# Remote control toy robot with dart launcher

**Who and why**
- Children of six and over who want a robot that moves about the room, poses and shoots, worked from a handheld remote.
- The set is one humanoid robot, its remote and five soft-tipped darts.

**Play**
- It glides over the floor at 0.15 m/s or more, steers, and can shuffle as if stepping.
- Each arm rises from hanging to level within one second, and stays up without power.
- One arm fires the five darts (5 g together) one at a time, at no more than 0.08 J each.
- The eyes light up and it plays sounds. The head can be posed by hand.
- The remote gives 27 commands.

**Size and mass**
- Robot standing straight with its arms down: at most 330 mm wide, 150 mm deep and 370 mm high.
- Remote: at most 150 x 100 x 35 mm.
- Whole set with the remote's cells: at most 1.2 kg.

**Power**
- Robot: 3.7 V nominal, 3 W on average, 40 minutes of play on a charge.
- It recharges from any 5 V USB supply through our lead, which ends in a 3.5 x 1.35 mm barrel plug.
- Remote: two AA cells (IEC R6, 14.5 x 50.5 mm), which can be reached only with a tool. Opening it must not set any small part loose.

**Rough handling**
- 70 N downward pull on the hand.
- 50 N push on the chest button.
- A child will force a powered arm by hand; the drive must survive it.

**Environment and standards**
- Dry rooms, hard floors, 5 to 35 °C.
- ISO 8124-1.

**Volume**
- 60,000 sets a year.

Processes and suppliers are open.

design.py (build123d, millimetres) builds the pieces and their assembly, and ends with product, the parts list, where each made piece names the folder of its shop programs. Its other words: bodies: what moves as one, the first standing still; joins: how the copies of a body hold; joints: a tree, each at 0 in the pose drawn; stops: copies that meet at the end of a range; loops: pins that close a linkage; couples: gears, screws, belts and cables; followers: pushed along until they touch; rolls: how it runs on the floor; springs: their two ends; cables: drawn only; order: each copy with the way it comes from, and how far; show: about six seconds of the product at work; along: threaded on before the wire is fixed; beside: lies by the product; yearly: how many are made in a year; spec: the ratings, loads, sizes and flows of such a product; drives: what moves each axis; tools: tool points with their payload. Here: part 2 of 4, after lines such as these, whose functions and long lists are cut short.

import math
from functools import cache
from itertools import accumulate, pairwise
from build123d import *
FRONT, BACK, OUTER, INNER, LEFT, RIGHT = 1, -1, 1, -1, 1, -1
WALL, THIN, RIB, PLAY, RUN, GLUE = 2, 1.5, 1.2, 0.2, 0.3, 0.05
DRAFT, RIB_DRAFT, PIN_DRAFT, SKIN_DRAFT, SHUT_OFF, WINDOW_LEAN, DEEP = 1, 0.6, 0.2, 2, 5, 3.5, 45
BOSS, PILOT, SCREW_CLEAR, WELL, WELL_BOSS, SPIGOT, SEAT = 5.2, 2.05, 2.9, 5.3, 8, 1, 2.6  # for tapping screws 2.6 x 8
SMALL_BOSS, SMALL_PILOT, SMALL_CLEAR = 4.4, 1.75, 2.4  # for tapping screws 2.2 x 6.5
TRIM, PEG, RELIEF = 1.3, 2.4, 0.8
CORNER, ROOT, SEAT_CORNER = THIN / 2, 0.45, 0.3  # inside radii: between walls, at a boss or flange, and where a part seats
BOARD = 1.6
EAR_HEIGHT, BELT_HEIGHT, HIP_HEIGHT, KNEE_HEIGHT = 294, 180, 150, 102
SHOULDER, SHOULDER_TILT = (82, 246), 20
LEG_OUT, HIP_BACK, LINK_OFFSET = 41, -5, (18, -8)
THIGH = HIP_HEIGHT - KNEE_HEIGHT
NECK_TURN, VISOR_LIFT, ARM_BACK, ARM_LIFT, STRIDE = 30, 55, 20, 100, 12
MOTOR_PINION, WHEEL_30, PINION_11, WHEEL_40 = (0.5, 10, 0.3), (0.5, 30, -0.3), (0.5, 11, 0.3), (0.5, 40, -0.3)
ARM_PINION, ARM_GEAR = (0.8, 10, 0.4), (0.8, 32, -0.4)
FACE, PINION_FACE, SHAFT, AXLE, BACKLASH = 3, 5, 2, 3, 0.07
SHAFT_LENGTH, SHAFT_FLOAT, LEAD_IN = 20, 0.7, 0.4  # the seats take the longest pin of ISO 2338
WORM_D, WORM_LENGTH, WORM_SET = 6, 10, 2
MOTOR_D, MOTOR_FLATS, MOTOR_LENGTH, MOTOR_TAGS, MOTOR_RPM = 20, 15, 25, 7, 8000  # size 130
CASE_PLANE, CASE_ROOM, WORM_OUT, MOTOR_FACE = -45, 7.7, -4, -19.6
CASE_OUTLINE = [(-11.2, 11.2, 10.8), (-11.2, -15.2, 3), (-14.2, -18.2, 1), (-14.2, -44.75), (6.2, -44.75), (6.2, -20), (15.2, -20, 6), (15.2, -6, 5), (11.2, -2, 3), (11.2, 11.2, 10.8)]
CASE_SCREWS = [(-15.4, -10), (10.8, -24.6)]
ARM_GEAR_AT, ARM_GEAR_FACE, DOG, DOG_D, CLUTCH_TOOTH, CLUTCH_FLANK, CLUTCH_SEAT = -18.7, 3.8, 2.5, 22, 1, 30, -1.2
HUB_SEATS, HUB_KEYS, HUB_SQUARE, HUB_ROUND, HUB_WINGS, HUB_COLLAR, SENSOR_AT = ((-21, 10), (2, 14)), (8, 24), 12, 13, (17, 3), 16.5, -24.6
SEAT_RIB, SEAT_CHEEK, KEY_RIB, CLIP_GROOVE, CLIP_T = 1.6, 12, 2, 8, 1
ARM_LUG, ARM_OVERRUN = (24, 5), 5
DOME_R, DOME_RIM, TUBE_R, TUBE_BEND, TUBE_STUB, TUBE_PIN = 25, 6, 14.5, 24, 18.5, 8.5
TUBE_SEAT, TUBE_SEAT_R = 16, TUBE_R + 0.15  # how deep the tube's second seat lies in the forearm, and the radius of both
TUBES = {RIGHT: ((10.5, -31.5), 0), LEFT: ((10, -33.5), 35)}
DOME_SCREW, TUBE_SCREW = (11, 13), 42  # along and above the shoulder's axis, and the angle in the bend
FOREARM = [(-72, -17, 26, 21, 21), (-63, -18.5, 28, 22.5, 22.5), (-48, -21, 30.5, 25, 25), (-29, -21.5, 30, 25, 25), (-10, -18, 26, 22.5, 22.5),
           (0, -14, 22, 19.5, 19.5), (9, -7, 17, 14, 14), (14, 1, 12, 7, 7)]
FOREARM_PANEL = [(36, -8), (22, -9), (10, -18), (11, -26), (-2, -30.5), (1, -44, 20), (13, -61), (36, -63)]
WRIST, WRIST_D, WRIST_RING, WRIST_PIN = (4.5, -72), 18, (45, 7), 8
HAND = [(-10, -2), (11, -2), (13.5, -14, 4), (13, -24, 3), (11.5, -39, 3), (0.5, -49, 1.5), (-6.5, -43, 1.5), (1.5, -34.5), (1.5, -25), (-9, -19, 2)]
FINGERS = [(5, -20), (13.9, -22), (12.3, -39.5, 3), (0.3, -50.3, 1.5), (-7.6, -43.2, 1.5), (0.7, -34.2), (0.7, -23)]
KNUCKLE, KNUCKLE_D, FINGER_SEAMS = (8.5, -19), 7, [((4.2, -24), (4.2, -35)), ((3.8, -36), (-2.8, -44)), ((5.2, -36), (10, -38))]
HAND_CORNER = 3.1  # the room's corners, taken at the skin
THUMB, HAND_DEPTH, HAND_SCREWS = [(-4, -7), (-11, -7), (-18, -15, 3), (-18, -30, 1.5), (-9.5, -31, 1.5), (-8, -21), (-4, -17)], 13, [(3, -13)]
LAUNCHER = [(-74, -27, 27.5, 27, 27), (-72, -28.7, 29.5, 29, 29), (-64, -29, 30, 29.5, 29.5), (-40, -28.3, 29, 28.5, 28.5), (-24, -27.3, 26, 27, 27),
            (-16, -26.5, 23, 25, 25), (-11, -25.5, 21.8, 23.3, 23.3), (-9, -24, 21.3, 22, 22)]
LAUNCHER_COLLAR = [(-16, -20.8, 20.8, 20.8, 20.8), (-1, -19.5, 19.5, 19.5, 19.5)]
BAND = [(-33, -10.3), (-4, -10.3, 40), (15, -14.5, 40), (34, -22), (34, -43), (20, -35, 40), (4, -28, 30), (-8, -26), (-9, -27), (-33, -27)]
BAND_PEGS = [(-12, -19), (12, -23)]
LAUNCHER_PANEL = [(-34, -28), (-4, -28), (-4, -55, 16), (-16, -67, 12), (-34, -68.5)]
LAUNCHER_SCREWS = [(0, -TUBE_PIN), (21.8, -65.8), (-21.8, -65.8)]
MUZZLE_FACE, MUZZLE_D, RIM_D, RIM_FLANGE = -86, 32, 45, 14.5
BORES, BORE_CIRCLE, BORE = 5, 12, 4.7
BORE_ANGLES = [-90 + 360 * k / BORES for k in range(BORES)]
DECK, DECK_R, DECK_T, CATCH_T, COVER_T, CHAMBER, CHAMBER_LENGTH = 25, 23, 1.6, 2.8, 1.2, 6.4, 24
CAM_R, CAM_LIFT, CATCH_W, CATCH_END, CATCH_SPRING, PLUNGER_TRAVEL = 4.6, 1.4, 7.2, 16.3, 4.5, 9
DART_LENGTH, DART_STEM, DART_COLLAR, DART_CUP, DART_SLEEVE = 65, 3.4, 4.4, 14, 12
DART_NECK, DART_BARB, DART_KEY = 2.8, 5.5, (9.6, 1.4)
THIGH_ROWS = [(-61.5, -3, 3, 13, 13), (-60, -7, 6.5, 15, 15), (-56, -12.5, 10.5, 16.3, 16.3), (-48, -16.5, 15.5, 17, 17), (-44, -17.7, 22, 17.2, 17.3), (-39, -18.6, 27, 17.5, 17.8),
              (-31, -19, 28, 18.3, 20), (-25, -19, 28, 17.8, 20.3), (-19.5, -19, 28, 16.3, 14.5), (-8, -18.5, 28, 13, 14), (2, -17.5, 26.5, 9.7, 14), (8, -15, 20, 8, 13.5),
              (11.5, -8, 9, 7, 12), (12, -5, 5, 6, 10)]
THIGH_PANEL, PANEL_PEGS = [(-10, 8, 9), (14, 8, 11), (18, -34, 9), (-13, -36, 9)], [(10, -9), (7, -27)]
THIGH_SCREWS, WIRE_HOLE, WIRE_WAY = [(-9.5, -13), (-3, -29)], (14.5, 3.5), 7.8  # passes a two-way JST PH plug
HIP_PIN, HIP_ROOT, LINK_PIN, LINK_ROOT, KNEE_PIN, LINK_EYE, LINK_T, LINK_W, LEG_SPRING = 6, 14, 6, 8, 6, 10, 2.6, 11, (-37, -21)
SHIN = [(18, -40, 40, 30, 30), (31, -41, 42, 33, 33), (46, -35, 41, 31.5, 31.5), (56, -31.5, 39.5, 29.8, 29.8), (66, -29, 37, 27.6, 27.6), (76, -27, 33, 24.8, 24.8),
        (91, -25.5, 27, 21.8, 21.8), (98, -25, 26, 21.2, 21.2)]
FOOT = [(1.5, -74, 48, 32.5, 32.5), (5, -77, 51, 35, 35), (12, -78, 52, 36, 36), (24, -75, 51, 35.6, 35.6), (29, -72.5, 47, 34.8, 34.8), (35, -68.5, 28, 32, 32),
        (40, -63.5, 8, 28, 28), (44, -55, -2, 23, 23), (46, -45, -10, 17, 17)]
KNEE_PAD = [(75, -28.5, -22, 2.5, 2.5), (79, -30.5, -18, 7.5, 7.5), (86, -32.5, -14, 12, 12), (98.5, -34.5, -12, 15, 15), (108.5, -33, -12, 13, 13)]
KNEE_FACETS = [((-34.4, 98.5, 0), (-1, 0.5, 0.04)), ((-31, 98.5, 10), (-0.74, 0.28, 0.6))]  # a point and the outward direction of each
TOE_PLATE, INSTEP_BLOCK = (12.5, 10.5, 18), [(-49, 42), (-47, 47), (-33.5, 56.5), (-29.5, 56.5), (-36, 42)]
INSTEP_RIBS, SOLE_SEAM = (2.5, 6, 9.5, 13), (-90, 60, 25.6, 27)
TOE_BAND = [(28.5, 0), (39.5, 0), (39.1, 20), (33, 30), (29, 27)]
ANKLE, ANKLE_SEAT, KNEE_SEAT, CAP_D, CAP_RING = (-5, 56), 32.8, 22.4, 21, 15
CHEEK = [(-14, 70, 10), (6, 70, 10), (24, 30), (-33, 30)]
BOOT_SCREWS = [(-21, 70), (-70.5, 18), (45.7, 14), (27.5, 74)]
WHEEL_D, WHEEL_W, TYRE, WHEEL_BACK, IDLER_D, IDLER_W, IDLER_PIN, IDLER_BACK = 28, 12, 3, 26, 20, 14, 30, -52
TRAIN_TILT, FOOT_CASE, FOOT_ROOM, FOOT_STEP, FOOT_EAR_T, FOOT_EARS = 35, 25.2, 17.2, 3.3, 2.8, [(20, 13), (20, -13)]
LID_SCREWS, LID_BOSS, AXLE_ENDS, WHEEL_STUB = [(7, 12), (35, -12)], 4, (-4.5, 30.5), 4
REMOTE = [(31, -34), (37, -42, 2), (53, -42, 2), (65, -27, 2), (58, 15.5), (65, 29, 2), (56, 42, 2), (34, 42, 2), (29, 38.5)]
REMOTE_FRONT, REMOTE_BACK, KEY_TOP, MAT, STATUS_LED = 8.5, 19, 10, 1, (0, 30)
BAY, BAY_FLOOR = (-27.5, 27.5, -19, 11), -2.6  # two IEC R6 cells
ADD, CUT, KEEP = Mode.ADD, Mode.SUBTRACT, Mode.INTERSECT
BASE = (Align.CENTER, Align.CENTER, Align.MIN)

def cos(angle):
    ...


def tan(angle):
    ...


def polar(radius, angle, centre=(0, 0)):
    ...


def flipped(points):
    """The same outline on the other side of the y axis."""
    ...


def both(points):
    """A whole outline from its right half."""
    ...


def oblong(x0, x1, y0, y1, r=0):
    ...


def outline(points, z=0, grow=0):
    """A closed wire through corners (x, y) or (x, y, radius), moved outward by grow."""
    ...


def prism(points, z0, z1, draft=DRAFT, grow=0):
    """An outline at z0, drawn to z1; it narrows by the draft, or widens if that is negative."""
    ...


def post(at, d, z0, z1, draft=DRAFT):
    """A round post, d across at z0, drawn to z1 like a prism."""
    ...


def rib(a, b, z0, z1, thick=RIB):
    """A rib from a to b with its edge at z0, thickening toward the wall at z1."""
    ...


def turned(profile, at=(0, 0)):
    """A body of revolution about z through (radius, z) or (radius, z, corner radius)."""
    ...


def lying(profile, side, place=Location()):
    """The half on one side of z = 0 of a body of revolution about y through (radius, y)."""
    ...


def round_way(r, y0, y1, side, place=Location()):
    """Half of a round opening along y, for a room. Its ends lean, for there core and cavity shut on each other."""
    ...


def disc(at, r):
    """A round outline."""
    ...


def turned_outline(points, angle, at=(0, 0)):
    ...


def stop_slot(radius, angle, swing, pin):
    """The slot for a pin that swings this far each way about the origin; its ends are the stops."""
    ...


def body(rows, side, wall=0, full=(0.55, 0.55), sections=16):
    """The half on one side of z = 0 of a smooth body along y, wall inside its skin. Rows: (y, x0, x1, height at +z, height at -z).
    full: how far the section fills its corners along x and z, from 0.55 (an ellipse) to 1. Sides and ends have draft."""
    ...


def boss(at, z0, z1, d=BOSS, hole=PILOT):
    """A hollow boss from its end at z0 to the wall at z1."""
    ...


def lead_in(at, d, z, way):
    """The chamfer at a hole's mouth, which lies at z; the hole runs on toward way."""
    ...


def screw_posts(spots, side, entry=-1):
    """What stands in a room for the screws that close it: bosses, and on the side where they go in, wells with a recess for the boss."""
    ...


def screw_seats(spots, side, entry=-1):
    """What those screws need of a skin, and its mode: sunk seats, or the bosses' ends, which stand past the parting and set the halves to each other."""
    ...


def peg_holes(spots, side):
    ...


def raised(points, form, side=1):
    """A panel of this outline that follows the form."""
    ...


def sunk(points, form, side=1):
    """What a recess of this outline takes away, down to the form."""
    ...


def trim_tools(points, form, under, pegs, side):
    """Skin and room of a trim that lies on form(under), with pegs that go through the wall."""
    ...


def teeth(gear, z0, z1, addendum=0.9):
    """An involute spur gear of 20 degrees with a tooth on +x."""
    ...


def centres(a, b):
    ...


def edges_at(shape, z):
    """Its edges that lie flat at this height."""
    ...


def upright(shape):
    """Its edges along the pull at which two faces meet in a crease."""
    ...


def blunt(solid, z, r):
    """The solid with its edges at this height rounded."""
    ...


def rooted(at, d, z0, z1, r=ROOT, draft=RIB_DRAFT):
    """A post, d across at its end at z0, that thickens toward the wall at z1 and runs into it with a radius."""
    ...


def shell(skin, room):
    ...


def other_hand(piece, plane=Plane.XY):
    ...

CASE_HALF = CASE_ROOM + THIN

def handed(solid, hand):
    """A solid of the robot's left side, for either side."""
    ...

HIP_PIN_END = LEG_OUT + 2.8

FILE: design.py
# ---------------------------------------------------------------- gears and shoulder drive
WORM_PITCH = math.pi * WHEEL_30[0]
WORM_CENTRES = WORM_D / 2 + WHEEL_30[0] * (WHEEL_30[1] / 2 + WHEEL_30[2])
WORM_WHEEL_AT = (WORM_OUT + WORM_CENTRES, -math.sqrt(centres(PINION_11, WHEEL_40) ** 2 - (WORM_OUT + WORM_CENTRES) ** 2))
SPINDLE_WHEEL, SPINDLE_NECK, SPINDLE_BORE = 3.8, 10.4, 6
SPINDLE_PINION = ARM_GEAR_AT - CASE_PLANE - 0.6
RUNNING, TIGHT = SHAFT + 0.12, SHAFT - 0.02
GATE_AT, ARM_GATE_AT, GATE_SUNK = (4.2, 0), polar(9.2, 30), 0.4
CASE_SPIGOT, WORM_SHAFT_AT = 3.6, -CASE_ROOM - 0.5


def make_motor_pinion():
    """It and the worm are pressed over the knurl of a motor's shaft."""
    with BuildPart() as pinion:
        add(teeth(MOTOR_PINION, 0, PINION_FACE))
        add(turned([(0, 0), (TIGHT / 2 + 0.3, 0), (TIGHT / 2, 0.3), (TIGHT / 2, PINION_FACE), (0, PINION_FACE)]), mode=CUT)
    return pinion.part


def make_compound_gear():
    """Three work in each foot, and one is the worm wheel of each shoulder."""
    with BuildPart() as gear:
        add(teeth(WHEEL_30, 0, FACE))
        add(teeth(PINION_11, FACE, FACE + PINION_FACE))
        Cylinder(RUNNING / 2, FACE + PINION_FACE, align=BASE, mode=CUT)
        add(post(GATE_AT, 2.8, 0, GATE_SUNK, 20), mode=CUT)  # keeps the gate's mark clear of the next gear
    return gear.part


def make_worm():
    """One start, right-handed, with a lead angle under 5 degrees, so that it holds the raised arm."""
    module = WHEEL_30[0]
    tip, root = WORM_D / 2 + 0.9 * module, WORM_D / 2 - 1.2 * module
    half = lambda r: WORM_PITCH / 4 + BACKLASH / 4 + (r - WORM_D / 2) * tan(20)
    groove = Plane.XZ * Face(outline([(root, -half(root)), (tip + 0.2, -half(tip + 0.2)), (tip + 0.2, half(tip + 0.2)), (root, half(root))]))
    turn = Solid.sweep(groove, Wire(Edge.make_helix(WORM_PITCH, WORM_PITCH, WORM_D / 2)), is_frenet=True)
    with BuildPart() as worm:
        add(turned([(TIGHT / 2 + 0.3, 0), (root - 0.1, 0), (tip, 1), (tip, WORM_LENGTH - 1), (root - 0.1, WORM_LENGTH), (TIGHT / 2, WORM_LENGTH), (TIGHT / 2, 0.3)]))
        for k in range(-1, math.ceil(WORM_LENGTH / WORM_PITCH) + 1):
            add(turn.moved(Pos(0, 0, k * WORM_PITCH)), mode=CUT)
    return worm.part


def make_shoulder_spindle():
    """The gearbox's output: a wheel inside the case, a neck through the lid and the pinion that turns the arm's gear."""
    foot, top = -CASE_ROOM + 0.15, SPINDLE_PINION + PINION_FACE
    with BuildPart() as spindle:
        add(teeth(WHEEL_40, SPINDLE_WHEEL, SPINDLE_WHEEL + FACE))
        add(post((0, 0), 8.8, SPINDLE_WHEEL, foot, RIB_DRAFT))
        add(post((0, 0), 13, SPINDLE_WHEEL + FACE, CASE_ROOM - 0.15))
        add(post((0, 0), SPINDLE_NECK + 0.4, SPINDLE_WHEEL + FACE, SPINDLE_PINION, RIB_DRAFT))
        add(teeth(ARM_PINION, SPINDLE_PINION, top, 0.95))
        add(turned([(0, foot), (SPINDLE_BORE / 2, foot), (SPINDLE_BORE / 2 - 0.33, SPINDLE_PINION - 2), (1.6, SPINDLE_PINION - 2), (1.52, top - 1.2), (0, top - 1.2)]), mode=CUT)
    return spindle.part


@cache
def gear_case_skin(side):
    """The case's two screw bosses stand into the lid and set it."""
    r = CASE_SPIGOT / 2
    with BuildPart() as skin:
        add(blunt(prism(CASE_OUTLINE, 0, side * CASE_HALF, RIB_DRAFT, THIN), side * CASE_HALF, CORNER + THIN))
        for at, toward in zip(CASE_SCREWS, (0, 135)):
            add(prism(turned_outline([(-3, -3, 2.9), (5.5, -3), (5.5, 3), (-3, 3, 2.9)], toward, at), 0, THIN + SPIGOT if side == OUTER else -4.4))
        if side == OUTER:
            add(rooted((0, 0), SPINDLE_NECK + 3.4, CASE_HALF + 4, CASE_HALF, CORNER, DRAFT))
            add(rooted(WORM_WHEEL_AT, 4.6, WORM_SHAFT_AT + SHAFT_LENGTH + SHAFT_FLOAT + 1, CASE_HALF, draft=DRAFT))
        else:
            add([turned([(0, 0), (r, 0), (r - 0.02, 0.6), (r - 0.3, 0.9), (0, 0.9)], at) for at in CASE_SCREWS])
    return skin.part


@cache
def gear_case_room(side):
    wheel_face = -FACE / 2 - 0.15 if side == INNER else FACE / 2 + PINION_FACE + 0.15
    with BuildPart() as room:
        add(blunt(prism(CASE_OUTLINE, 0, side * CASE_ROOM, RIB_DRAFT), side * CASE_ROOM, CORNER))
        add(blunt(prism(oblong(WORM_OUT - 7.5, WORM_OUT + 7.5, CASE_OUTLINE[3][1], -40), 0, side * CASE_ROOM, RIB_DRAFT), side * CASE_ROOM, SEAT_CORNER))  # the motor's end seats here
        add(rib((-16, MOTOR_FACE + 0.7), (0.3, MOTOR_FACE + 0.7), -side, side * 9), mode=CUT)
        add(rooted(WORM_WHEEL_AT, 4.6, wheel_face, side * CASE_ROOM), mode=CUT)
        add(post(WORM_WHEEL_AT, RUNNING, wheel_face, WORM_SHAFT_AT + (SHAFT_LENGTH + SHAFT_FLOAT) * (side == OUTER), PIN_DRAFT))
        add(lead_in(WORM_WHEEL_AT, RUNNING, wheel_face, side))
        add(lying([(0, MOTOR_FACE - 1), (3.1, MOTOR_FACE - 1), (3.1, MOTOR_FACE + 3), (0, MOTOR_FACE + 3)], side, Pos(WORM_OUT, 0)))
        add(prism(oblong(WORM_OUT - 8.3, WORM_OUT + 8.3, -48, -43), 0, side * 5.2, WINDOW_LEAN))
        if side == OUTER:
            add([post(at, d, 0, z, RIB_DRAFT) for at in CASE_SCREWS for d, z in ((CASE_SPIGOT + 0.08, SPIGOT), (SMALL_CLEAR + 0.1, THIN + SPIGOT))])
            add(post((0, 0), SPINDLE_NECK + 0.6, CASE_ROOM - 1, CASE_HALF + 4, RIB_DRAFT))
        else:
            add([post(at, SMALL_PILOT, SPIGOT, -5, RIB_DRAFT) for at in CASE_SCREWS])
            add(rooted((0, 0), SPINDLE_BORE - 0.3, -2.5, -CASE_ROOM, SEAT_CORNER), mode=CUT)
            add(blunt(post((0, 0), 2.6, -2.5, -CASE_ROOM, RIB_DRAFT), -CASE_ROOM, SEAT_CORNER))
    return room.part


def make_shoulder_case():
    return shell(gear_case_skin(INNER), gear_case_room(INNER))


def make_shoulder_lid():
    return shell(gear_case_skin(OUTER), gear_case_room(OUTER))


def clutch_teeth(z, grow=0):
    """Six radial teeth that point down from z."""
    half = 0.3 + (CLUTCH_TOOTH + 0.2) / tan(CLUTCH_FLANK)
    section = Face(outline([(-half, z + 0.2), (half, z + 0.2), (0.3, z - CLUTCH_TOOTH), (-0.3, z - CLUTCH_TOOTH)], HUB_ROUND / 2 + 0.3 - grow))
    return [Rot(0, 0, 60 * k) * Location(Plane.YZ) * Solid.extrude(section, (0, 0, 2.4 + 2 * grow)) for k in range(6)]


def make_arm_gear():
    with BuildPart() as gear:
        add(teeth(ARM_GEAR, 0, ARM_GEAR_FACE, 1))
        add(post((0, 0), HUB_SEATS[0][1] + PLAY, ARM_GEAR_FACE, 0, -RIB_DRAFT), mode=CUT)
        add(clutch_teeth(ARM_GEAR_FACE, 0.2), mode=CUT)
        add(post(ARM_GATE_AT, 2.8, 0, GATE_SUNK, 20), mode=CUT)  # the gate's mark lies sunk, on the face away from the clutch
    return gear.part


def make_clutch_dog():
    """Slides on the hub's two wings, which drive it as far out as its teeth lie, so that it can't bind there. Greased, it rides out of the arm's gear at 0.3 to 0.5 N m."""
    with BuildPart() as dog:
        add(post((0, 0), DOG_D, 0, DOG))
        add(clutch_teeth(0))
        with BuildSketch():
            Circle((HUB_ROUND + RUN) / 2)
            Rectangle(HUB_WINGS[1] + PLAY, HUB_WINGS[0] + RUN)
        extrude(amount=DOG, mode=CUT)
    return dog.part


HUB_END = HUB_KEYS[1] + 2


def hub_core():
    step, floor = ARM_GEAR_AT + ARM_GEAR_FACE + 2.5, HUB_SEATS[0][0] + 0.5
    return turned([(0, floor), (2.25, floor), (2.35, step - 1), (3.6, step + 1), (4, HUB_END + 0.1), (0, HUB_END + 0.1)])


def make_arm_hub():
    """From the inside out: the sensor's stub, a journal, the E-clip's groove, the gear's seat, the dog's wings, the spring's seat, a journal, and the arm's square with a collar on each side of the first rib."""
    (inner, d0), (outer, d1) = HUB_SEATS
    step, collar, flange, groove = ARM_GEAR_AT + ARM_GEAR_FACE + 0.1, HUB_COLLAR / 2, SPRINGS["Clutch spring"][1] / 2 + 0.3, CLIP_GROOVE / 2
    half, (tip, wing), key, gap = HUB_SQUARE / 2, (size / 2 for size in HUB_WINGS), HUB_KEYS[0], KEY_RIB / 2 + PLAY
    with BuildPart() as hub:
        add(turned([(0, SENSOR_AT - 0.9), (1.6, SENSOR_AT - 0.8), (1.95, SENSOR_AT - 0.4), (1.95, inner - 1.3), (d0 / 2 - 0.3, inner - 1.2), (d0 / 2, inner - 0.9), (d0 / 2, ARM_GEAR_AT - CLIP_T - 0.08),
                    (groove, ARM_GEAR_AT - CLIP_T - 0.04), (groove, ARM_GEAR_AT - 0.03), (d0 / 2, ARM_GEAR_AT), (d0 / 2, step), (HUB_ROUND / 2, step + 0.3), (HUB_ROUND / 2, CLUTCH_SEAT - 0.08),
                    (flange, CLUTCH_SEAT + 0.04), (flange, outer - 1.2), (d1 / 2, outer - 1.05), (d1 / 2, outer + 1.05), (collar, outer + 1.15), (collar, key - gap - 0.1), (0, key - gap + 0.15)]))
        add(prism([(wing, 0.05 - tip), (wing, tip - 0.05), (0, tip), (-wing, tip - 0.05), (-wing, 0.05 - tip), (0, -tip)], step + 0.2, CLUTCH_SEAT + 0.5, 0))
        with Locations((2.5, 0, SENSOR_AT - 1.5)):
            Box(2, 5, 3.78, align=BASE, mode=CUT)
        add(prism(both([(0, -half), (half - 1, 0.06 - half), (half, 1 - half), (half, half - 1), (half - 1, half - 0.06), (0, half)]), key - gap - 1, HUB_END, 0))
        add(turned([(0, key + gap - 0.15), (collar, key + gap + 0.1), (collar, key + gap + 1.4), (0, key + gap + 1.7)]))
        add(hub_core(), mode=CUT)
    return hub.part


# ---------------------------------------------------------------- arms
def elbow(hand, along=0):
    """Where the upper arm enters the forearm, from the shoulder and as on the left side; along: so far further in."""
    middle, angle = TUBES[hand]
    return polar(along, angle - 90, polar(TUBE_BEND, angle, middle))


def upper_arm_form(hand, side, wall):
    """The room runs out through both open ends and leans more there, for core and cavity shut on each other."""
    middle, angle = TUBES[hand]
    r, mouth, lean = TUBE_R - wall, Location(elbow(hand), angle), WINDOW_LEAN if wall else DRAFT
    half_disc = Face(Wire([Edge.make_three_point_arc((-r, 0, 0), (0, 0, side * r), (r, 0, 0)), Edge.make_line((r, 0, 0), (-r, 0, 0))]))
    ball = DOME_R - wall
    ball = Face(Wire([Edge.make_three_point_arc((0, -ball), (ball, 0), (0, ball)), Edge.make_line((0, ball), (0, -ball))]))
    with BuildPart() as form:
        add(Solid.revolve(mouth * half_disc, 95 - angle, Axis((*middle, 0), (0, 0, 1))))
        add(mouth * Solid.extrude(half_disc, (0, -TUBE_STUB - wall / 2, 0)))
        add(Rot(0, 0, -SHOULDER_TILT) * Solid.revolve(ball, 180, Axis((0, 0, 0), (0, -side, 0))))
        add(Rot(0, 0, -SHOULDER_TILT) * prism(oblong(-40, DOME_RIM - wall, -40, 40), -side, side * DEEP, -lean), mode=CUT)
        add(mouth * prism(oblong(-20, 20, -30, 0.4 - TUBE_STUB - wall / 2), -side, side * DEEP, -lean), mode=CUT)
    return form.part


def upper_arm_screws(hand):
    """One in the tube and one in the dome, on either side of the hub."""
    return [polar(TUBE_BEND, TUBE_SCREW, TUBES[hand][0]), *turned_outline([DOME_SCREW], -SHOULDER_TILT)]


def hub_keys(side):
    """Two ribs with square notches for the hub. The launcher's leads pass below the first and through the second"""
    half = HUB_SQUARE / 2 + 0.05
    notch, lead_way = prism(oblong(0, 30, -half, half), side * half, -side, -RIB_DRAFT), prism(oblong(0, 30, -20, -10.5), side * 1.4, -side, -3)
    ribs = [rib((s, low), (s, 24), -side * 0.2, side * 30, KEY_RIB).cut(*cuts).solid() for s, low, cuts in zip(HUB_KEYS, (-15, -18), ([notch], [notch, lead_way]))]
    return [Rot(0, 0, -SHOULDER_TILT) * key for key in ribs]


def cross_hole(at, side, depth):
    """The hole by which a tube hangs on a screw boss of the shell round it."""
    d = (WELL_BOSS if side == BACK else BOSS) + 2 * depth * tan(RIB_DRAFT) + 0.3
    return post(at, d, side * (depth + 0.5), side * (depth - 6), RIB_DRAFT)


@cache
def upper_arm_tools(hand, side):
    """A dome that turns in the armour and a bent tube; two ribs grip the hub's square, and a lug on the rim meets the armour's stops."""
    spots, (top, half) = upper_arm_screws(hand), ARM_LUG
    lug = Rot(0, 0, -SHOULDER_TILT) * prism([(DOME_RIM - 2.5, top - 3), (DOME_RIM + 3.5, top - 3), (DOME_RIM + 0.5, top), (DOME_RIM - 2.5, top)], 0, side * half, RIB_DRAFT)
    with BuildPart() as skin:
        add([upper_arm_form(hand, side, 0), lug])
        add(cross_hole(elbow(hand, TUBE_PIN), side, TUBE_R), mode=CUT)
        add(**screw_seats(spots, side))
    with BuildPart() as room:
        add(upper_arm_form(hand, side, WALL))
        add([lug, *screw_posts(spots, side)], mode=CUT)
        add(hub_keys(side), mode=CUT)
        if side == BACK:
            add(post(spots[1], BOSS + PLAY, -SPIGOT, 0.5, -5))  # clears the first rib from the recess for the dome's boss
    return handed(skin.part, hand), handed(room.part, hand)


def make_left_upper_arm_front():
    return shell(*upper_arm_tools(LEFT, FRONT))


def make_left_upper_arm_back():
    return shell(*upper_arm_tools(LEFT, BACK))


def make_right_upper_arm_front():
    return shell(*upper_arm_tools(RIGHT, FRONT))


def make_right_upper_arm_back():
    return shell(*upper_arm_tools(RIGHT, BACK))


FOREARM_SCREWS = [polar(TUBE_PIN, TUBES[LEFT][1] - 90), (WRIST[0], WRIST[1] + WRIST_PIN)]


def tube_seat(side):
    """A rib across the forearm with a half-round seat for the tube's end. With the mouth, it takes a side load off the screw boss"""
    return rib((-DEEP, -TUBE_SEAT), (DEEP, -TUBE_SEAT), -side * 0.2, side * DEEP).cut(round_way(TUBE_SEAT_R, -3, 3, side, Pos(0, -TUBE_SEAT))).solid()


def seat_roots(room, place=Location()):
    """The two edges in which that rib meets the wall."""
    middle = Plane(place * Plane.XZ.offset(TUBE_SEAT).location)
    return [edge for edge in room.edges() if edge.length > 4 * TUBE_SEAT_R and all(abs(middle.to_local_coords(edge @ t).Z) < RIB for t in (0, 0.5, 1))]


@cache
def forearm_tools(side):
    slant = Rot(0, 0, TUBES[LEFT][1])
    form = lambda wall: body(FOREARM, side, wall, (0.6, 0.6))
    with BuildPart() as skin:
        add(form(0))
        add(raised(FOREARM_PANEL, form(-RELIEF), side))
        add(slant * prism(oblong(-40, 40, -0.3, 30), -side, side * DEEP, -DRAFT), mode=CUT)
        add(**screw_seats(FOREARM_SCREWS, side))
    with BuildPart() as room:
        add(form(WALL))
        add(slant * prism(oblong(-40, 40, -0.3 - WALL, 30), -side, side * DEEP, -DRAFT), mode=CUT)
        add(round_way(TUBE_SEAT_R, -4, 0.5, side, slant))
        add(slant * tube_seat(side), mode=CUT)
        add(round_way(WRIST_D / 2 + 0.1, -1, 4, side, Pos(*WRIST)))
        add(screw_posts(FOREARM_SCREWS, side), mode=CUT)
        fillet(seat_roots(room.part, slant), ROOT)
    return skin.part, room.part


def make_forearm_front():
    return shell(*forearm_tools(FRONT))


def make_forearm_back():
    return shell(*forearm_tools(BACK))


def make_wrist_ring():
    """Hangs from z = 0, between the forearm and the hand."""
    r, high = WRIST_RING[0] / 2, WRIST_RING[1]
    with BuildPart() as ring:
        add(turned([(WRIST_D / 2 + 0.15, 0), (r - 0.8, 0), (r - 0.2, -0.8), (r - 0.1, -high + 2.5), (r + 0.6, -high + 1.8), (r + 0.65, -high), (r - THIN, -high), (r - THIN - 0.15, -THIN, CORNER), (WRIST_D / 2 + 0.2, -THIN)]))
        add([rib(polar(r - 3.5, 30 * k), polar(r - 1, 30 * k), -high + 1, -1) for k in range(12)])
    return ring.part


@cache
def hand_tools(side):
    """Drawn about the wrist. The middle fingers stand a little proud of the outer ones."""
    r, thumb, top = WRIST_D / 2, 11 if side == FRONT else 4, WRIST_PIN + 6.5
    with BuildPart() as skin:
        add(prism(HAND, 0, side * (HAND_DEPTH - 1), 1.5))
        add(prism(HAND, side * (HAND_DEPTH - 1), side * HAND_DEPTH, 35, -(HAND_DEPTH - 1) * tan(1.5)))
        add(prism(FINGERS, 0, side * HAND_DEPTH / 2, 1.5))
        add(prism(THUMB, 0, side * thumb, 3))
        add(post(KNUCKLE, KNUCKLE_D, side * (HAND_DEPTH - 0.1), side * (HAND_DEPTH + RELIEF), 30))
        add([rib(*seam, side * (HAND_DEPTH - 0.3), side * (HAND_DEPTH + 1), 0.6) for seam in FINGER_SEAMS], mode=CUT)
        add(lying([(0, -5), (r, -4), (r, top), (0, top + 0.8)], side))
        add(cross_hole((0, WRIST_PIN), side, r), mode=CUT)
        add(**screw_seats(HAND_SCREWS, side))
    with BuildPart() as room:
        for points, floor, draft in ((HAND, side * (HAND_DEPTH - 1.8), 1.5), (THUMB, side * (thumb - 1.8), 3)):
            add(blunt(prism([(x, y, max([HAND_CORNER, *given])) for x, y, *given in points], 0, floor, draft, -1.7), floor, CORNER))
        add(round_way(r - 1.8, -5, top + 1, side))
        add(screw_posts(HAND_SCREWS, side), mode=CUT)
        fillet([edge for edge in edges_at(room.part, side * (HAND_DEPTH - 1.8)) if edge.is_closed and edge.radius > BOSS / 2], ROOT)
    return skin.part, room.part


def make_hand_front():
    return shell(*hand_tools(FRONT))


def make_hand_back():
    return shell(*hand_tools(BACK))


# ---------------------------------------------------------------- launcher
CATCH_FLOOR = DECK + DECK_T
COVER_AT = CATCH_FLOOR + CATCH_T + RUN
HOUSING_AT = COVER_AT + COVER_T
CORE_SCREWS = [polar(19.6, BORE_ANGLES[k] + 180 / BORES) for k in (0, 2, 4)]
COVER_SCREWS = [polar(19.6, BORE_ANGLES[k] + 180 / BORES) for k in (1, 3)]

COVER_PEGS, BORE_SPOTS = [polar(20, BORE_ANGLES[k]) for k in (1, 4)], [polar(BORE_CIRCLE, a) for a in BORE_ANGLES]
CORE_RIB, CORE_SPIGOT = 9, 4


@cache
def launcher(side, wall=0):
    return body(LAUNCHER, side, wall, (0.56, 0.56), 20)


@cache
def launcher_tools(side):
    with BuildPart() as skin:
        add(launcher(side))
        add(body(LAUNCHER_COLLAR, side, 0, sections=2))
        add(raised(LAUNCHER_PANEL, launcher(side, -RELIEF), side))
        add(sunk([(16.5, -57, 2), (25, -58.5), (25, -50), (16.5, -49, 2)], launcher(side, 0.5), side), mode=CUT)
        add(peg_holes(BAND_PEGS, side), mode=CUT)
        add(**screw_seats(LAUNCHER_SCREWS, side))
    grip = prism(oblong(-15, 15, MUZZLE_FACE + DECK - 0.1, MUZZLE_FACE + HOUSING_AT + THIN + 0.1), side * (math.sqrt(DECK_R ** 2 - (CORE_RIB - RIB / 2) ** 2) + 0.1), 0, -DRAFT)
    with BuildPart() as room:
        add(launcher(side, WALL))
        add(body(LAUNCHER_COLLAR, side, WALL, sections=2))
        add(round_way(TUBE_SEAT_R, -5, 0.5, side))
        add(tube_seat(side), mode=CUT)
        add(round_way(RIM_D / 2 + 0.15, LAUNCHER[0][0] - 1, LAUNCHER[0][0] + 4, side))
        add(screw_posts(LAUNCHER_SCREWS, side), mode=CUT)
        add([rib((x, MUZZLE_FACE + RIM_FLANGE + THIN + 0.2), (x, MUZZLE_FACE + HOUSING_AT + 5), side * 19, side * 30).cut(grip).solid() for x in (-CORE_RIB, CORE_RIB)], mode=CUT)
        fillet(seat_roots(room.part), ROOT)
    return skin.part, room.part


def make_launcher_front():
    return shell(*launcher_tools(FRONT))


def make_launcher_back():
    return shell(*launcher_tools(BACK))


@cache
def band_tools():
    return trim_tools(BAND, launcher, -GLUE, BAND_PEGS, FRONT)


@cache
def make_band_front():
    return shell(*band_tools())


def make_band_back():
    return other_hand(make_band_front())


def make_muzzle_rim():
    """z = 0 is the muzzle's face."""
    r, inner = RIM_D / 2, MUZZLE_D / 2 + 0.4
    with BuildPart() as rim:
        add(turned([(inner, -1), (r - 3.8, -1), (r - 3.5, 1.3, CORNER), (r - 2.2, 1.4), (r - 1.1, 3), (r - 0.1, 11), (r - 0.05, RIM_FLANGE, ROOT), (r + 1.5, RIM_FLANGE), (r + 1.55, RIM_FLANGE + THIN),
                    (r - THIN, RIM_FLANGE + THIN), (r - THIN - 0.1, 11), (r - THIN - 1.05, 3.5, CORNER), (r - 3.3, 2.9, CORNER), (inner + 1.2, 2.8), (inner + 1, 0.6, CORNER), (inner + 0.05, 0.6)]))
    return rim.part


def muzzle_hollow():
    """The room between the skirt and the barrels."""
    with BuildPart() as hollow:
        add(post((0, 0), MUZZLE_D - 2.6, 0, DECK, RIB_DRAFT))
        add([post(at, BORE + 2.6, 0, DECK + 0.5, -RIB_DRAFT) for at in BORE_SPOTS], mode=CUT)
        fillet(upright(hollow.part), CORNER)
        fillet(edges_at(hollow.part, DECK), ROOT)
    return hollow.part


def make_muzzle_block():
    """Five barrels in a skirt, under a deck. Its three screw posts end in spigots, which line up the cover's bores with the barrels."""
    r, spigot = MUZZLE_D / 2, CORE_SPIGOT / 2
    with BuildPart() as block:
        add([rooted((0, 0), 2 * r, 0, DECK, CORNER), post((0, 0), 2 * DECK_R, DECK, DECK + DECK_T, -RIB_DRAFT)])
        add([muzzle_hollow(), post((0, 0), 6.4, DECK - 0.1, DECK + DECK_T, RIB_DRAFT)], mode=CUT)
        add(prism(oblong(-CORE_RIB + 0.8, CORE_RIB - 0.8, 15, DECK_R + 2), DECK, DECK + DECK_T, -RIB_DRAFT))  # keys it between the back shell's ribs
        add([rooted(at, BOSS, COVER_AT, CATCH_FLOOR) for at in CORE_SCREWS] + [post(at, 4.2, DECK - 1.5, DECK + 0.5, -3) for at in CORE_SCREWS])
        add([turned([(0, COVER_AT), (spigot, COVER_AT), (spigot - 0.02, HOUSING_AT - 0.45), (spigot - 0.3, HOUSING_AT - 0.15), (0, HOUSING_AT - 0.15)], at) for at in CORE_SCREWS])
        add([post(at, BORE, CATCH_FLOOR + 0.01, -1, -RIB_DRAFT) for at in BORE_SPOTS] + [lead_in(at, BORE, CATCH_FLOOR, -1) for at in BORE_SPOTS], mode=CUT)
        add([post(at, PILOT, HOUSING_AT, DECK - 2, RIB_DRAFT) for at in CORE_SCREWS], mode=CUT)
    return block.part


def make_catch():
    """Its nose rides on the cam; the window's outer edge, with a lead-in below, drops into the neck in front of the dart's collar"""
    half, tooth = CATCH_W / 2, BORE_CIRCLE + DART_NECK / 2
    with BuildPart() as catch:
        add(prism([(CAM_R, -0.4), (7.2, -half), (CATCH_END, -half), (CATCH_END, half), (7.2, half), (CAM_R, 0.4)], CATCH_T, 0, RIB_DRAFT))
        with BuildSketch(Plane.XZ):
            Polygon((7.85, -0.1), (tooth + 1.2, -0.1), (tooth + 0.05, 1.8), (tooth, CATCH_T + 0.1), (7.9, CATCH_T + 0.1), align=None)
        extrude(amount=DART_COLLAR / 2 + RUN, both=True, mode=CUT)
    return catch.part


def make_trigger_cam():
    """One lobe, which lifts the five catches in turn; z = 0 is the catches' floor"""
    lobe = [polar(CAM_R + CAM_LIFT * cos(90 * a / 30) ** 2, a) for a in range(-30, 31, 6)]
    with BuildPart() as cam:
        with BuildSketch():
            with BuildLine():
                Spline(*lobe, tangents=(polar(1, 60), polar(1, 120)))
                ThreePointArc(lobe[-1], (-CAM_R, 0), lobe[0])
            make_face()
        extrude(amount=CATCH_T)
        add(post((0, 0), 6, 0, -2))
        with BuildSketch(Plane.XY.offset(-2)):
            Circle(1.56)  # the N20's shaft, 3 with a flat at 2.5
            with Locations((2.06, 0)):
                Rectangle(2, 4, mode=CUT)
        extrude(amount=CATCH_T + 2, mode=CUT)
        add(turned([(0, CATCH_T - 1), (1, CATCH_T - 1), (2, CATCH_T), (0, CATCH_T)]), mode=CUT)
    return cam.part


def make_catch_cover():
    """Pegged and screwed to the spring housing, it shuts the plungers in; the catches run in guides on its other face"""
    side, end, stop = (CATCH_W + RUN) / 2, CATCH_END + CATCH_SPRING, CATCH_END + CAM_LIFT + 0.2
    guide = [(8, side), (stop, side), (stop, 1.6), (end, 1.6), (end, -1.6), (stop, -1.6), (stop, -side), (8, -side), (8, -side - RIB), (end + RIB, -side - RIB), (end + RIB, side + RIB), (8, side + RIB)]
    peg, top = PEG / 2, COVER_T + THIN - 0.1
    with BuildPart() as cover:
        add(post((0, 0), 2 * DECK_R, COVER_T, 0))
        add([prism(turned_outline(guide, a), CATCH_FLOOR - COVER_AT + 0.1, 0.5, -RIB_DRAFT) for a in BORE_ANGLES])
        add([turned([(0, COVER_T), (peg, COVER_T), (peg - 0.02, top - 0.3), (peg - 0.3, top), (0, top)], at) for at in COVER_PEGS])
        add([post(at, d, COVER_T, 0, -DRAFT) for spots, d in ((BORE_SPOTS, BORE + 0.1), (CORE_SCREWS, CORE_SPIGOT + 0.08), (COVER_SCREWS, SMALL_CLEAR), ([(0, 0)], 4.3)) for at in spots], mode=CUT)
        add([lead_in(at, BORE + 0.1, 0, 1) for at in BORE_SPOTS], mode=CUT)
    return cover.part


def spring_housing_tools():
    """Five closed chambers round the gearmotor's pocket"""
    spots, top = BORE_SPOTS, CHAMBER_LENGTH + 0.1
    with BuildPart() as skin:
        add([post(at, CHAMBER + 2.6, top + THIN, 1, -RIB_DRAFT) for at in spots])
        add(prism(oblong(-8.2, 8.2, -7.9, 7.2, 3), top + THIN, 1, -RIB_DRAFT))
        fillet(upright(skin.part), CORNER)
        add(post((0, 0), 2 * DECK_R, 0, THIN))
        fillet([edge for edge in edges_at(skin.part, THIN) if edge.length < DECK_R * math.pi], ROOT)
        add([rooted(at, SMALL_BOSS, 6, THIN) for at in COVER_SCREWS])
    with BuildPart() as room:
        add([blunt(post(at, CHAMBER - 0.2, top, 0, -RIB_DRAFT), top, SEAT_CORNER) for at in spots])
        add(blunt(prism(oblong(-6.1, 6.1, -5.1, 5.1, 0.5), top + PLAY, 0, -RIB_DRAFT), top + PLAY, SEAT_CORNER))
        add(prism(oblong(-4.5, 4.5, -2.5, 2.5), top - 1, top + THIN))
        add([post(at, SCREW_CLEAR, 0, THIN) for at in CORE_SCREWS] + [post(at, PEG + 0.1, 0, THIN) for at in COVER_PEGS] + [post(at, SMALL_PILOT, 0, 6, RIB_DRAFT) for at in COVER_SCREWS])
    return skin.part, room.part


def make_spring_housing():
    return shell(*spring_housing_tools())


def make_plunger():
    stem = CHAMBER_LENGTH + 0.1 - PLUNGER_TRAVEL
    with BuildPart() as plunger:
        add(post((0, 0), CHAMBER - 0.4, 0, WALL))
        add(post((0, 0), 3.6, WALL, stem, RIB_DRAFT))
    return plunger.part


def make_dart_stem():
    """z = 0 is the rim of the dart's cup. From the front: a head and a cross hole that key the cup, the shank, a neck and the collar that the catch holds."""
    stem, neck, collar, shoulder = DART_STEM / 2, DART_NECK / 2, DART_COLLAR / 2, DART_LENGTH - 9
    with BuildPart() as dart:
        add(turned([(0, DART_BARB), (stem - 0.3, DART_BARB + 0.05), (collar, DART_BARB + 2), (collar, DART_BARB + 2.5), (stem, DART_BARB + 2.55), (stem, shoulder - 5), (neck, shoulder - 3.2),
                    (neck, shoulder - 0.03), (collar, shoulder), (collar, shoulder + 2), (stem, shoulder + 4.5), (stem, DART_LENGTH - 0.6), (0, DART_LENGTH)]))
        add([Pos(0, 0, DART_KEY[0]) * SIDEWAYS * post((0, 0), DART_KEY[1], 0, way * DART_STEM, -2) for way in (1, -1)], mode=CUT)
    return dart.part


def dart_cup_form():
    r = DART_CUP / 2
    return turned([(0, 3.4), (2, 2.9), (r - 0.9, 0), (r, 0), (r - 0.02, 0.6), (3.4, 4), (3.15, 5.5), (3.05, DART_SLEEVE - 0.1), (0, DART_SLEEVE + 0.1)])


def make_dart_cup():
    """A suction cup, moulded over the stem's head and through its cross hole; the TPE fuses to the PP."""
    with BuildPart() as cup:
        add(dart_cup_form())
        add(make_dart_stem(), mode=CUT)
    return cup.part


# ---------------------------------------------------------------- legs
KNEE = (HIP_BACK, KNEE_HEIGHT)
HEEL_PIN = (KNEE[0] + LINK_OFFSET[0], KNEE[1] + LINK_OFFSET[1])
WHEEL_AT, IDLER_AT = (WHEEL_BACK, WHEEL_D / 2), (IDLER_BACK, IDLER_D / 2)
TRAIN = list(accumulate([0, *[centres(PINION_11, WHEEL_30)] * 3, centres(MOTOR_PINION, WHEEL_30)]))  # axle, three shafts, motor
FOOT_FLOOR = FOOT_CASE - FOOT_ROOM
KNEE_INSIDE = KNEE_SEAT - 2.4


@cache
def thigh(side, wall=0):
    return body(THIGH_ROWS, side, wall, (0.86, 0.86), 24)


def pin_slot():
    """The arc in which the link's pin swings; its ends stop the stride"""
    slot = stop_slot(math.hypot(*LINK_OFFSET), math.degrees(math.atan2(*LINK_OFFSET[::-1])), STRIDE, LINK_ROOT)
    return prism(slot, -12, -20, -DRAFT).fuse(prism(slot, -12, -5)).solid()


@cache
def thigh_tools(side):
    knee, (low, high) = (0, -THIGH), LEG_SPRING
    with BuildPart() as skin:
        add(thigh(side))
        add(prism([(-17, -15), (-20, -18), (-19.8, -38.5), (-17, -41)], 0, side * 8, 4))
        add([post(knee, 10, side * (KNEE_INSIDE - PLAY), side * 15, -3), turned([(0, side * 17), (KNEE_PIN / 2 + 0.03, side * 17), (KNEE_PIN / 2 - 0.04, side * 23.4), (KNEE_PIN / 2 - 0.4, side * 23.8), (0, side * 23.8)], knee)])
        if side == OUTER:
            seat = HIP_PIN_END - LEG_OUT - PLAY  # for the washer that keeps the leg on its pin, under the panel
            add(peg_holes(PANEL_PEGS, side) + [post((0, 0), 8.4, seat, 16, -DRAFT), post((0, 0), HIP_PIN + RUN, 0, seat, -RIB_DRAFT)], mode=CUT)
        else:
            add([pin_slot(), post(WIRE_HOLE, WIRE_WAY + 0.2, -18, -8), post((0, 0), HIP_ROOT + 0.45, -16, 0, RIB_DRAFT)], mode=CUT)
        add(**screw_seats(THIGH_SCREWS, side))
    with BuildPart() as room:
        add(thigh(side, WALL))
        add(post(knee, 3, side * 13, side * 22))
        add(screw_posts(THIGH_SCREWS, side), mode=CUT)
        add([rib((LINK_OFFSET[0] - 6, y), (LINK_OFFSET[0] + 12, y), side * (LINK_T / 2 + PLAY), side * 25) for y in (low - RIB / 2, high + RIB / 2)], mode=CUT)  # the spring's seats
        add(prism(oblong(3, 31, -65, low - RIB - 0.1), side * (LINK_EYE / 2 + 1), 0, -WINDOW_LEAN))  # window for the link and the lead
        add(post((0, 0), HIP_ROOT + (3.6 if side == INNER else 1.2), side * 0.3, side * 16, -RIB_DRAFT), mode=CUT)
    return skin.part, room.part


@cache
def make_left_thigh_outer():
    return shell(*thigh_tools(OUTER))


@cache
def make_left_thigh_inner():
    return shell(*thigh_tools(INNER))


def make_right_thigh_outer():
    return other_hand(make_left_thigh_outer())


def make_right_thigh_inner():
    return other_hand(make_left_thigh_inner())


@cache
def panel_tools():
    skin, room = trim_tools(THIGH_PANEL, thigh, -GLUE, PANEL_PEGS, OUTER)
    return skin.cut(*sunk(disc((2.5, -14), 3), thigh(OUTER, -1))), room


@cache
def make_left_thigh_panel():
    return shell(*panel_tools())


def make_right_thigh_panel():
    return other_hand(make_left_thigh_panel())


def make_leg_link():
    """The parallelogram's rear side, drawn about its upper eye. The centring spring lies in its window, on two tongues"""
    low, high = (y - LINK_OFFSET[1] for y in LEG_SPRING)
    window = [(3.2, low), (3.2, high), (1.8, high), (1.6, high - 4.5)]
    window = window + flipped(window) + [(-1.8, low), (-1.6, low + 4.5), (1.6, low + 4.5), (1.8, low)]
    with BuildPart() as link:
        for side in (1, -1):
            add(prism(oblong(-LINK_W / 2, LINK_W / 2, -THIGH - LINK_W / 2, LINK_W / 2, 5.4), 0, side * LINK_T / 2))
            add([post((0, y), LINK_PIN + 4.2, 0, side * LINK_EYE / 2) for y in (0, -THIGH)])
        for side in (1, -1):
            add([post((0, y), LINK_PIN + 0.25, 0, side * 6, -RIB_DRAFT) for y in (0, -THIGH)] + [prism(window, 0, side * 2, -DRAFT)], mode=CUT)
    return link.part


@cache
def shin(side, wall=0):
    """The room runs out through the top, where the thigh comes in."""
    return body(SHIN + [(SHIN[-1][0] + 2 * wall, *SHIN[-1][1:])] * (wall > 0), side, wall, (0.84, 0.84))


@cache
def foot(side, wall=0):
    return body(FOOT, side, wall, (0.95, 0.68), 24)


def foot_frame(u=0, v=0):
    """A place on the boot's side, u up the gear train from the axle and v across it."""
    return turned_outline([(u, v)], 180 - TRAIN_TILT, WHEEL_AT)[0]


def knee_pad(side, wall):
    """A curved shield whose top is cut to facets."""
    with BuildPart() as pad:
        add(body(KNEE_PAD, side, wall, (0.5, 0.6), 12))
        for point, normal in ([Vector(x, y, side * z) for x, y, z in facet] for facet in KNEE_FACETS):
            split(bisect_by=Plane(point - normal.normalized() * wall, z_dir=normal), keep=Keep.BOTTOM)
    return pad.part


@cache
def boot_form(side, wall=0):
    with BuildPart() as form:
        add(foot(side, wall))
        add(shin(side, wall))
        add(knee_pad(side, wall))
        add(post(ANKLE, CAP_D + 1.5 - 2 * wall, side * (ANKLE_SEAT - wall), side * 20, -3))
    return form.part


@cache
def boot_tools(side):
    high, narrow, wide = TOE_PLATE
    ring = lambda at, seat: turned([(0, side * (seat - 1)), (CAP_RING / 2 + 0.02, side * (seat - 1)), (CAP_RING / 2 - 0.01, side * (seat + 1.5)), (CAP_RING / 2 - 0.3, side * (seat + 1.8)), (0, side * (seat + 1.8))], at)
    toe = [Location(Plane.YZ) * prism([(y, side * z) for y, z in points], -90, -40, 0) for points in ([(2.6, 0), (high, 0), (high - 0.3, narrow), (3, wide)], TOE_BAND)]
    with BuildPart() as skin:
        add(boot_form(side))
        add(raised(CHEEK, shin(side, -0.7), side))
        add([(plate & foot(side, -RELIEF)).solid() for plate in toe])
        add(prism(INSTEP_BLOCK, 0, side * 9.5, 3))
        add([prism(turned_outline(oblong(-1, 1, -1, RELIEF), 35, polar(k, 35, INSTEP_BLOCK[1])), 0, side * 4.5, 3) for k in INSTEP_RIBS])
        add(sunk(oblong(*SOLE_SEAM), foot(side, 0.4), side), mode=CUT)
        add([post(KNEE, CAP_D + 1.5, side * KNEE_SEAT, 0, -DRAFT), ring(KNEE, KNEE_SEAT), ring(ANKLE, ANKLE_SEAT)])
        add(post(ANKLE, CAP_RING - 3.6, side * (ANKLE_SEAT + 2), side * ANKLE_SEAT, 3), mode=CUT)
        add(**screw_seats(BOOT_SCREWS, side))
    with BuildPart() as room:
        add(boot_form(side, WALL))
        add([post(KNEE, CAP_D + 4, side * KNEE_INSIDE, 0, -DRAFT), post(KNEE, KNEE_PIN + 0.3, side * (KNEE_INSIDE - 1), side * (KNEE_SEAT + 1.8), RIB_DRAFT)])
        add(prism([(-22, 96), (-8, 96), (-8, 112), (-27.3, 112), (-24.6, 98.5)], side * 17, 0, -3))  # the thigh swings behind the knee pad
        add([prism(oblong(x - half, x + half, 0, 6), side * (wide / 2 + 0.8), 0, -3) for x, half, wide in ((WHEEL_BACK, 11, WHEEL_W), (IDLER_BACK, 9, IDLER_W))])
        add(prism([(-45, 40), (-44.5, 46), (-33, 54), (-26, 54), (-26, 40)], 0, side * 7.4, 3))
        add(screw_posts(BOOT_SCREWS, side), mode=CUT)
        add([boss(HEEL_PIN, side * 0.1, side * 25, LINK_PIN - 0.1, 2.2), boss(polar(0.5, -90, HEEL_PIN), side * (LINK_EYE / 2 + PLAY), side * 25, LINK_ROOT - 0.4, 4.2)], mode=CUT)
        add([boss(IDLER_AT, side * (IDLER_W / 2 + RUN), side * 36, 6.2, AXLE + RUN), boss(IDLER_AT, side * (IDLER_PIN / 2 + PLAY), side * 36, 5, 2.2)], mode=CUT)
        if side == OUTER:
            add([boss(foot_frame(*at), FOOT_CASE, 38) for at in FOOT_EARS], mode=CUT)
        else:
            add([rib(at, polar(8, toward, at), -SPIGOT - 0.2, -DEEP, 5.4) for at, toward in zip(BOOT_SCREWS[1:], (180, 0))], mode=CUT)  # tie the wells to toe and heel
            add([boss(WHEEL_AT, -WHEEL_W / 2 - 2 * RUN, -36, WHEEL_STUB + 3.2, WHEEL_STUB + 0.5), boss(foot_frame(TRAIN[-1]), FOOT_FLOOR - THIN - MOTOR_LENGTH - 2.1, -36, 8, 5)], mode=CUT)
    return skin.part, room.part


@cache
def make_left_boot_outer():
    return shell(*boot_tools(OUTER))


@cache
def make_left_boot_inner():
    return shell(*boot_tools(INNER))


def make_right_boot_outer():
    return other_hand(make_left_boot_outer())


def make_right_boot_inner():
    return other_hand(make_left_boot_inner())


def make_joint_cap():
    """One cap for both sides of knees and ankles, glued on the boot's rings."""
    r, bore = CAP_D / 2, CAP_RING / 2 + GLUE + 0.02
    with BuildPart() as cap:
        add(turned([(bore + 0.3, 0), (r, 0), (r - 0.2, 1.2), (r - 2.2, 3.8), (6.6, 3.8), (6, 3.1), (2.4, 3.1), (2, 3.8), (0, 3.8), (0, 1.9), (bore - 0.01, 1.9), (bore + 0.01, 0.3)]))
        add([rib(polar(1.5, 60 * k), polar(6.8, 60 * k), 3.6, 3) for k in range(6)])
    return cap.part


# ---------------------------------------------------------------- foot drive, with x up the train from the axle and z = 0 at the lid
FOOT_OUTLINE = [(-8.4, -8.4, 8.3), (TRAIN[-1] + 10.2, -8.4, 4), (TRAIN[-1] + 10.2, 8.4, 4), (-8.4, 8.4, 8.3)]
AXLE_GATE_AT, AXLE_GATE_D, AXLE_GEAR_LIFT = (5.2, 0), 2.2, 0.4  # lifted, the axle's gear passes its gate's mark 0.7 over the next wheel
GEAR_LEVELS = [2.3 + FOOT_STEP * k + AXLE_GEAR_LIFT * (k == 3) - FOOT_ROOM for k in (3, 2, 1, 0)]
AXLE_GEAR_FACE, SHAFT_FLOOR = 3.3, -FOOT_ROOM - 0.55


def foot_ears(z0, z1):
    return prism(oblong(FOOT_EARS[0][0] - 3.2, FOOT_EARS[0][0] + 3.2, -FOOT_EARS[0][1] - 3.2, FOOT_EARS[0][1] + 3.2, 3.1), z0, z1)


def lid_lugs(z0, z1):
    return [prism(turned_outline([(-2.5, -2.5, 2.4), (3.2, -2.5), (3.2, 2.5), (-2.5, 2.5, 2.4)], -math.copysign(90, v), (u, v)), z0, z1) for u, v in LID_SCREWS]


def foot_case_tools():
    floor, motor = -FOOT_ROOM - THIN, turned_outline(oblong(-MOTOR_D / 2, MOTOR_D / 2, -MOTOR_FLATS / 2, MOTOR_FLATS / 2, 3), 0, (TRAIN[-1], 0))
    with BuildPart() as skin:
        add(blunt(prism(FOOT_OUTLINE, 0, floor, DRAFT, 1.4), floor, CORNER + THIN))
        add([foot_ears(0, -FOOT_EAR_T), *lid_lugs(0, -5.6)])
        add(prism(motor, floor + CORNER + THIN, floor - 6, RIB_DRAFT, 1.27))
        add(blunt(prism(motor, floor, floor - 7, -RIB_DRAFT, 0.05), floor, ROOT), mode=CUT)
    with BuildPart() as room:
        add(blunt(prism(FOOT_OUTLINE, 0, -FOOT_ROOM, RIB_DRAFT), -FOOT_ROOM, CORNER))
        add([rooted((u, 0), 4, level - 0.15, -FOOT_ROOM, draft=DRAFT) for u, level in zip(TRAIN[1:4], GEAR_LEVELS[1:])], mode=CUT)
        add([post((u, 0), RUNNING, level, SHAFT_FLOOR, PIN_DRAFT) for u, level in zip(TRAIN[1:4], GEAR_LEVELS[1:])])
        add([lead_in((u, 0), RUNNING, level - 0.15, -1) for u, level in zip(TRAIN[1:4], GEAR_LEVELS[1:])])
        add(prism([(0, 4), (-4, 4, 3.5), (-4, -4, 3.5), (0, -4), (0, -2.5), (-2.5, -2.5, 2), (-2.5, 2.5, 2), (0, 2.5)], GEAR_LEVELS[0] - 0.15, -FOOT_ROOM - 1, -RIB_DRAFT), mode=CUT)  # the axle's gear runs on it
        add([post((0, 0), AXLE + 0.35, -FOOT_ROOM + 1, floor), post((TRAIN[-1], 0), 6.5, -FOOT_ROOM + 1, floor)])
        add([post(at, SCREW_CLEAR, 0, -FOOT_EAR_T) for at in FOOT_EARS] + [post(at, SMALL_PILOT, 0, -5.6, RIB_DRAFT) for at in LID_SCREWS])
    return skin.part, room.part


def make_foot_case():
    return shell(*foot_case_tools())


def make_foot_lid():
    """A lip sets it in the case, and the shafts' seats run on into bosses on its outer face."""
    shafts = [((u, 0), level + FACE + PINION_FACE + 0.15) for u, level in zip(TRAIN[1:4], GEAR_LEVELS[1:])]
    with BuildPart() as lid:
        add([prism(FOOT_OUTLINE, 0, THIN, DRAFT, 1.4), *lid_lugs(0, THIN)])
        add(prism(FOOT_OUTLINE, 0, -1, 3, -GLUE).cut(prism(FOOT_OUTLINE, 0, -1, -3, -RIB - GLUE)).solid())
        add([post(at, 4, face, 0.5, -RIB_DRAFT) for at, face in shafts] + [post(at, 4.6, THIN, LID_BOSS) for at, _ in shafts] + [post((0, 0), AXLE + 3, THIN, LID_BOSS)])
        add([post(at, RUNNING, face, SHAFT_FLOOR + SHAFT_LENGTH + SHAFT_FLOAT, PIN_DRAFT) for at, face in shafts] + [lead_in(at, RUNNING, face, 1) for at, face in shafts], mode=CUT)
        add([post((0, 0), AXLE + 0.12, LID_BOSS, 0, -RIB_DRAFT), lead_in((0, 0), AXLE + 0.2, 0, 1), *(post(at, SMALL_CLEAR, THIN, 0, -DRAFT) for at in LID_SCREWS)], mode=CUT)
    return lid.part


def make_axle_gear():
    """Its hub points to the lid, away from the next gear's wheel."""
    hub = -GEAR_LEVELS[0] - 0.15
    with BuildPart() as gear:
        add(teeth(WHEEL_30, 0, AXLE_GEAR_FACE))
        add(post((0, 0), AXLE + 3.4, AXLE_GEAR_FACE, hub))
        add([post((0, 0), AXLE - 0.03, 0, hub, 0), lead_in((0, 0), AXLE, 0, 1)], mode=CUT)
        add(post(AXLE_GATE_AT, AXLE_GATE_D, 0, GATE_SUNK, 20), mode=CUT)  # the gate's mark lies sunk, outside the ring that the gear runs on
    return gear.part


def spoked(r, wide, bore):
    """A wheel's rim, web and hub, with draft both ways from its middle."""
    half = [(bore / 2, 0), (bore / 2 + wide / 2 * tan(RIB_DRAFT), wide / 2), (3.2, wide / 2), (3.3, 1, WALL / 2), (r - 1.8, 1, WALL / 2), (r - 1.7, wide / 2), (r - wide / 2 * tan(RIB_DRAFT), wide / 2), (r, 0)]
    return turned(half + [(x, -z, *radius) for x, z, *radius in half[-2:0:-1]])


def make_wheel():
    """Pressed on until the axle meets the floor of its bore. Its stub runs in the boot's inner half, which takes a hard tread off the gearbox."""
    r, half = WHEEL_D / 2 - TYRE, WHEEL_W / 2
    with BuildPart() as wheel:
        add(spoked(r, WHEEL_W, AXLE))
        add(turned([(r - 1, -1), (r + 0.8, -0.9), (r + 0.82, 0), (r + 0.8, 0.9), (r - 1, 1)]))  # keeps the tyre on
        add([post((0, 0), WHEEL_STUB + 1, half, -half, 0), post((0, 0), WHEEL_STUB, -half, -half - 3.5, 2)])
        add([post((0, 0), AXLE + 0.06, half, AXLE_ENDS[0], PIN_DRAFT), lead_in((0, 0), AXLE, half, -1)], mode=CUT)
    return wheel.part


def make_tyre():
    r, half = WHEEL_D / 2 - TYRE - 0.25, WHEEL_W / 2 - 0.3
    with BuildPart() as tyre:
        add(turned([(r, -half), (WHEEL_D / 2 - 0.8, -half), (WHEEL_D / 2 - 0.06, -half + 0.8), (WHEEL_D / 2, 0), (WHEEL_D / 2 - 0.06, half - 0.8), (WHEEL_D / 2 - 0.8, half), (r, half),
                    (r - 0.05, 1.1), (r + 0.8, 1), (r + 0.8, -1), (r - 0.05, -1.1)]))
    return tyre.part


def make_idler():
    with BuildPart() as idler:
        add(spoked(IDLER_D / 2, IDLER_W, AXLE + PLAY))
    return idler.part


# ---------------------------------------------------------------- remote
def key_shapes():
    """Middle and outline of each of the 27 keys."""
    bar, wedge = oblong(-6.3, 6.3, -2.8, 2.8, 1), both([(4.8, -3.8, 1), (12, 1.6, 1), (11, 3.8, 1)])
    side = turned_outline(both([(4, -4, 1), (9, 1, 1), (7.6, 4, 1)]), -90)
    keys = [((0, 20), both([(9, -3.8, 1), (11, -0.5, 1), (7, 3.8, 1)])), ((0, 9.5), [(0, -5, 1), *both([(9, -1, 1), (8.5, 4.5, 2)])]), ((0, -12.5), both([(6, -2.8, 1), (8.5, 1, 1), (7.3, 2.8, 1)]))]
    for hand in (LEFT, RIGHT):
        x, y = hand * 31, 14.5
        keys += [((x, y), oblong(-4.8, 4.8, -4.4, 4.4, 1)), ((x, y + 11), wedge), ((x, y - 11), turned_outline(wedge, 180)), ((x + 11.2, y), side), ((x - 11.2, y), flipped(side))]
        keys += [((hand * u, v), bar) for v, row in ((-5, (8.3, 31)), (-12.5, (22.2, 37)), (-20.3, (7.4, 22.2, 37))) for u in row]
    return keys


KEYS = key_shapes()
PANEL_BACK = REMOTE_FRONT - 2.4
KEYBOARD_AT = PANEL_BACK - MAT - BOARD
EMITTER_AT = (0, REMOTE[-1][1] - WALL)
CELLS = [BAY[2] + 7.5, BAY[3] - 7.5]
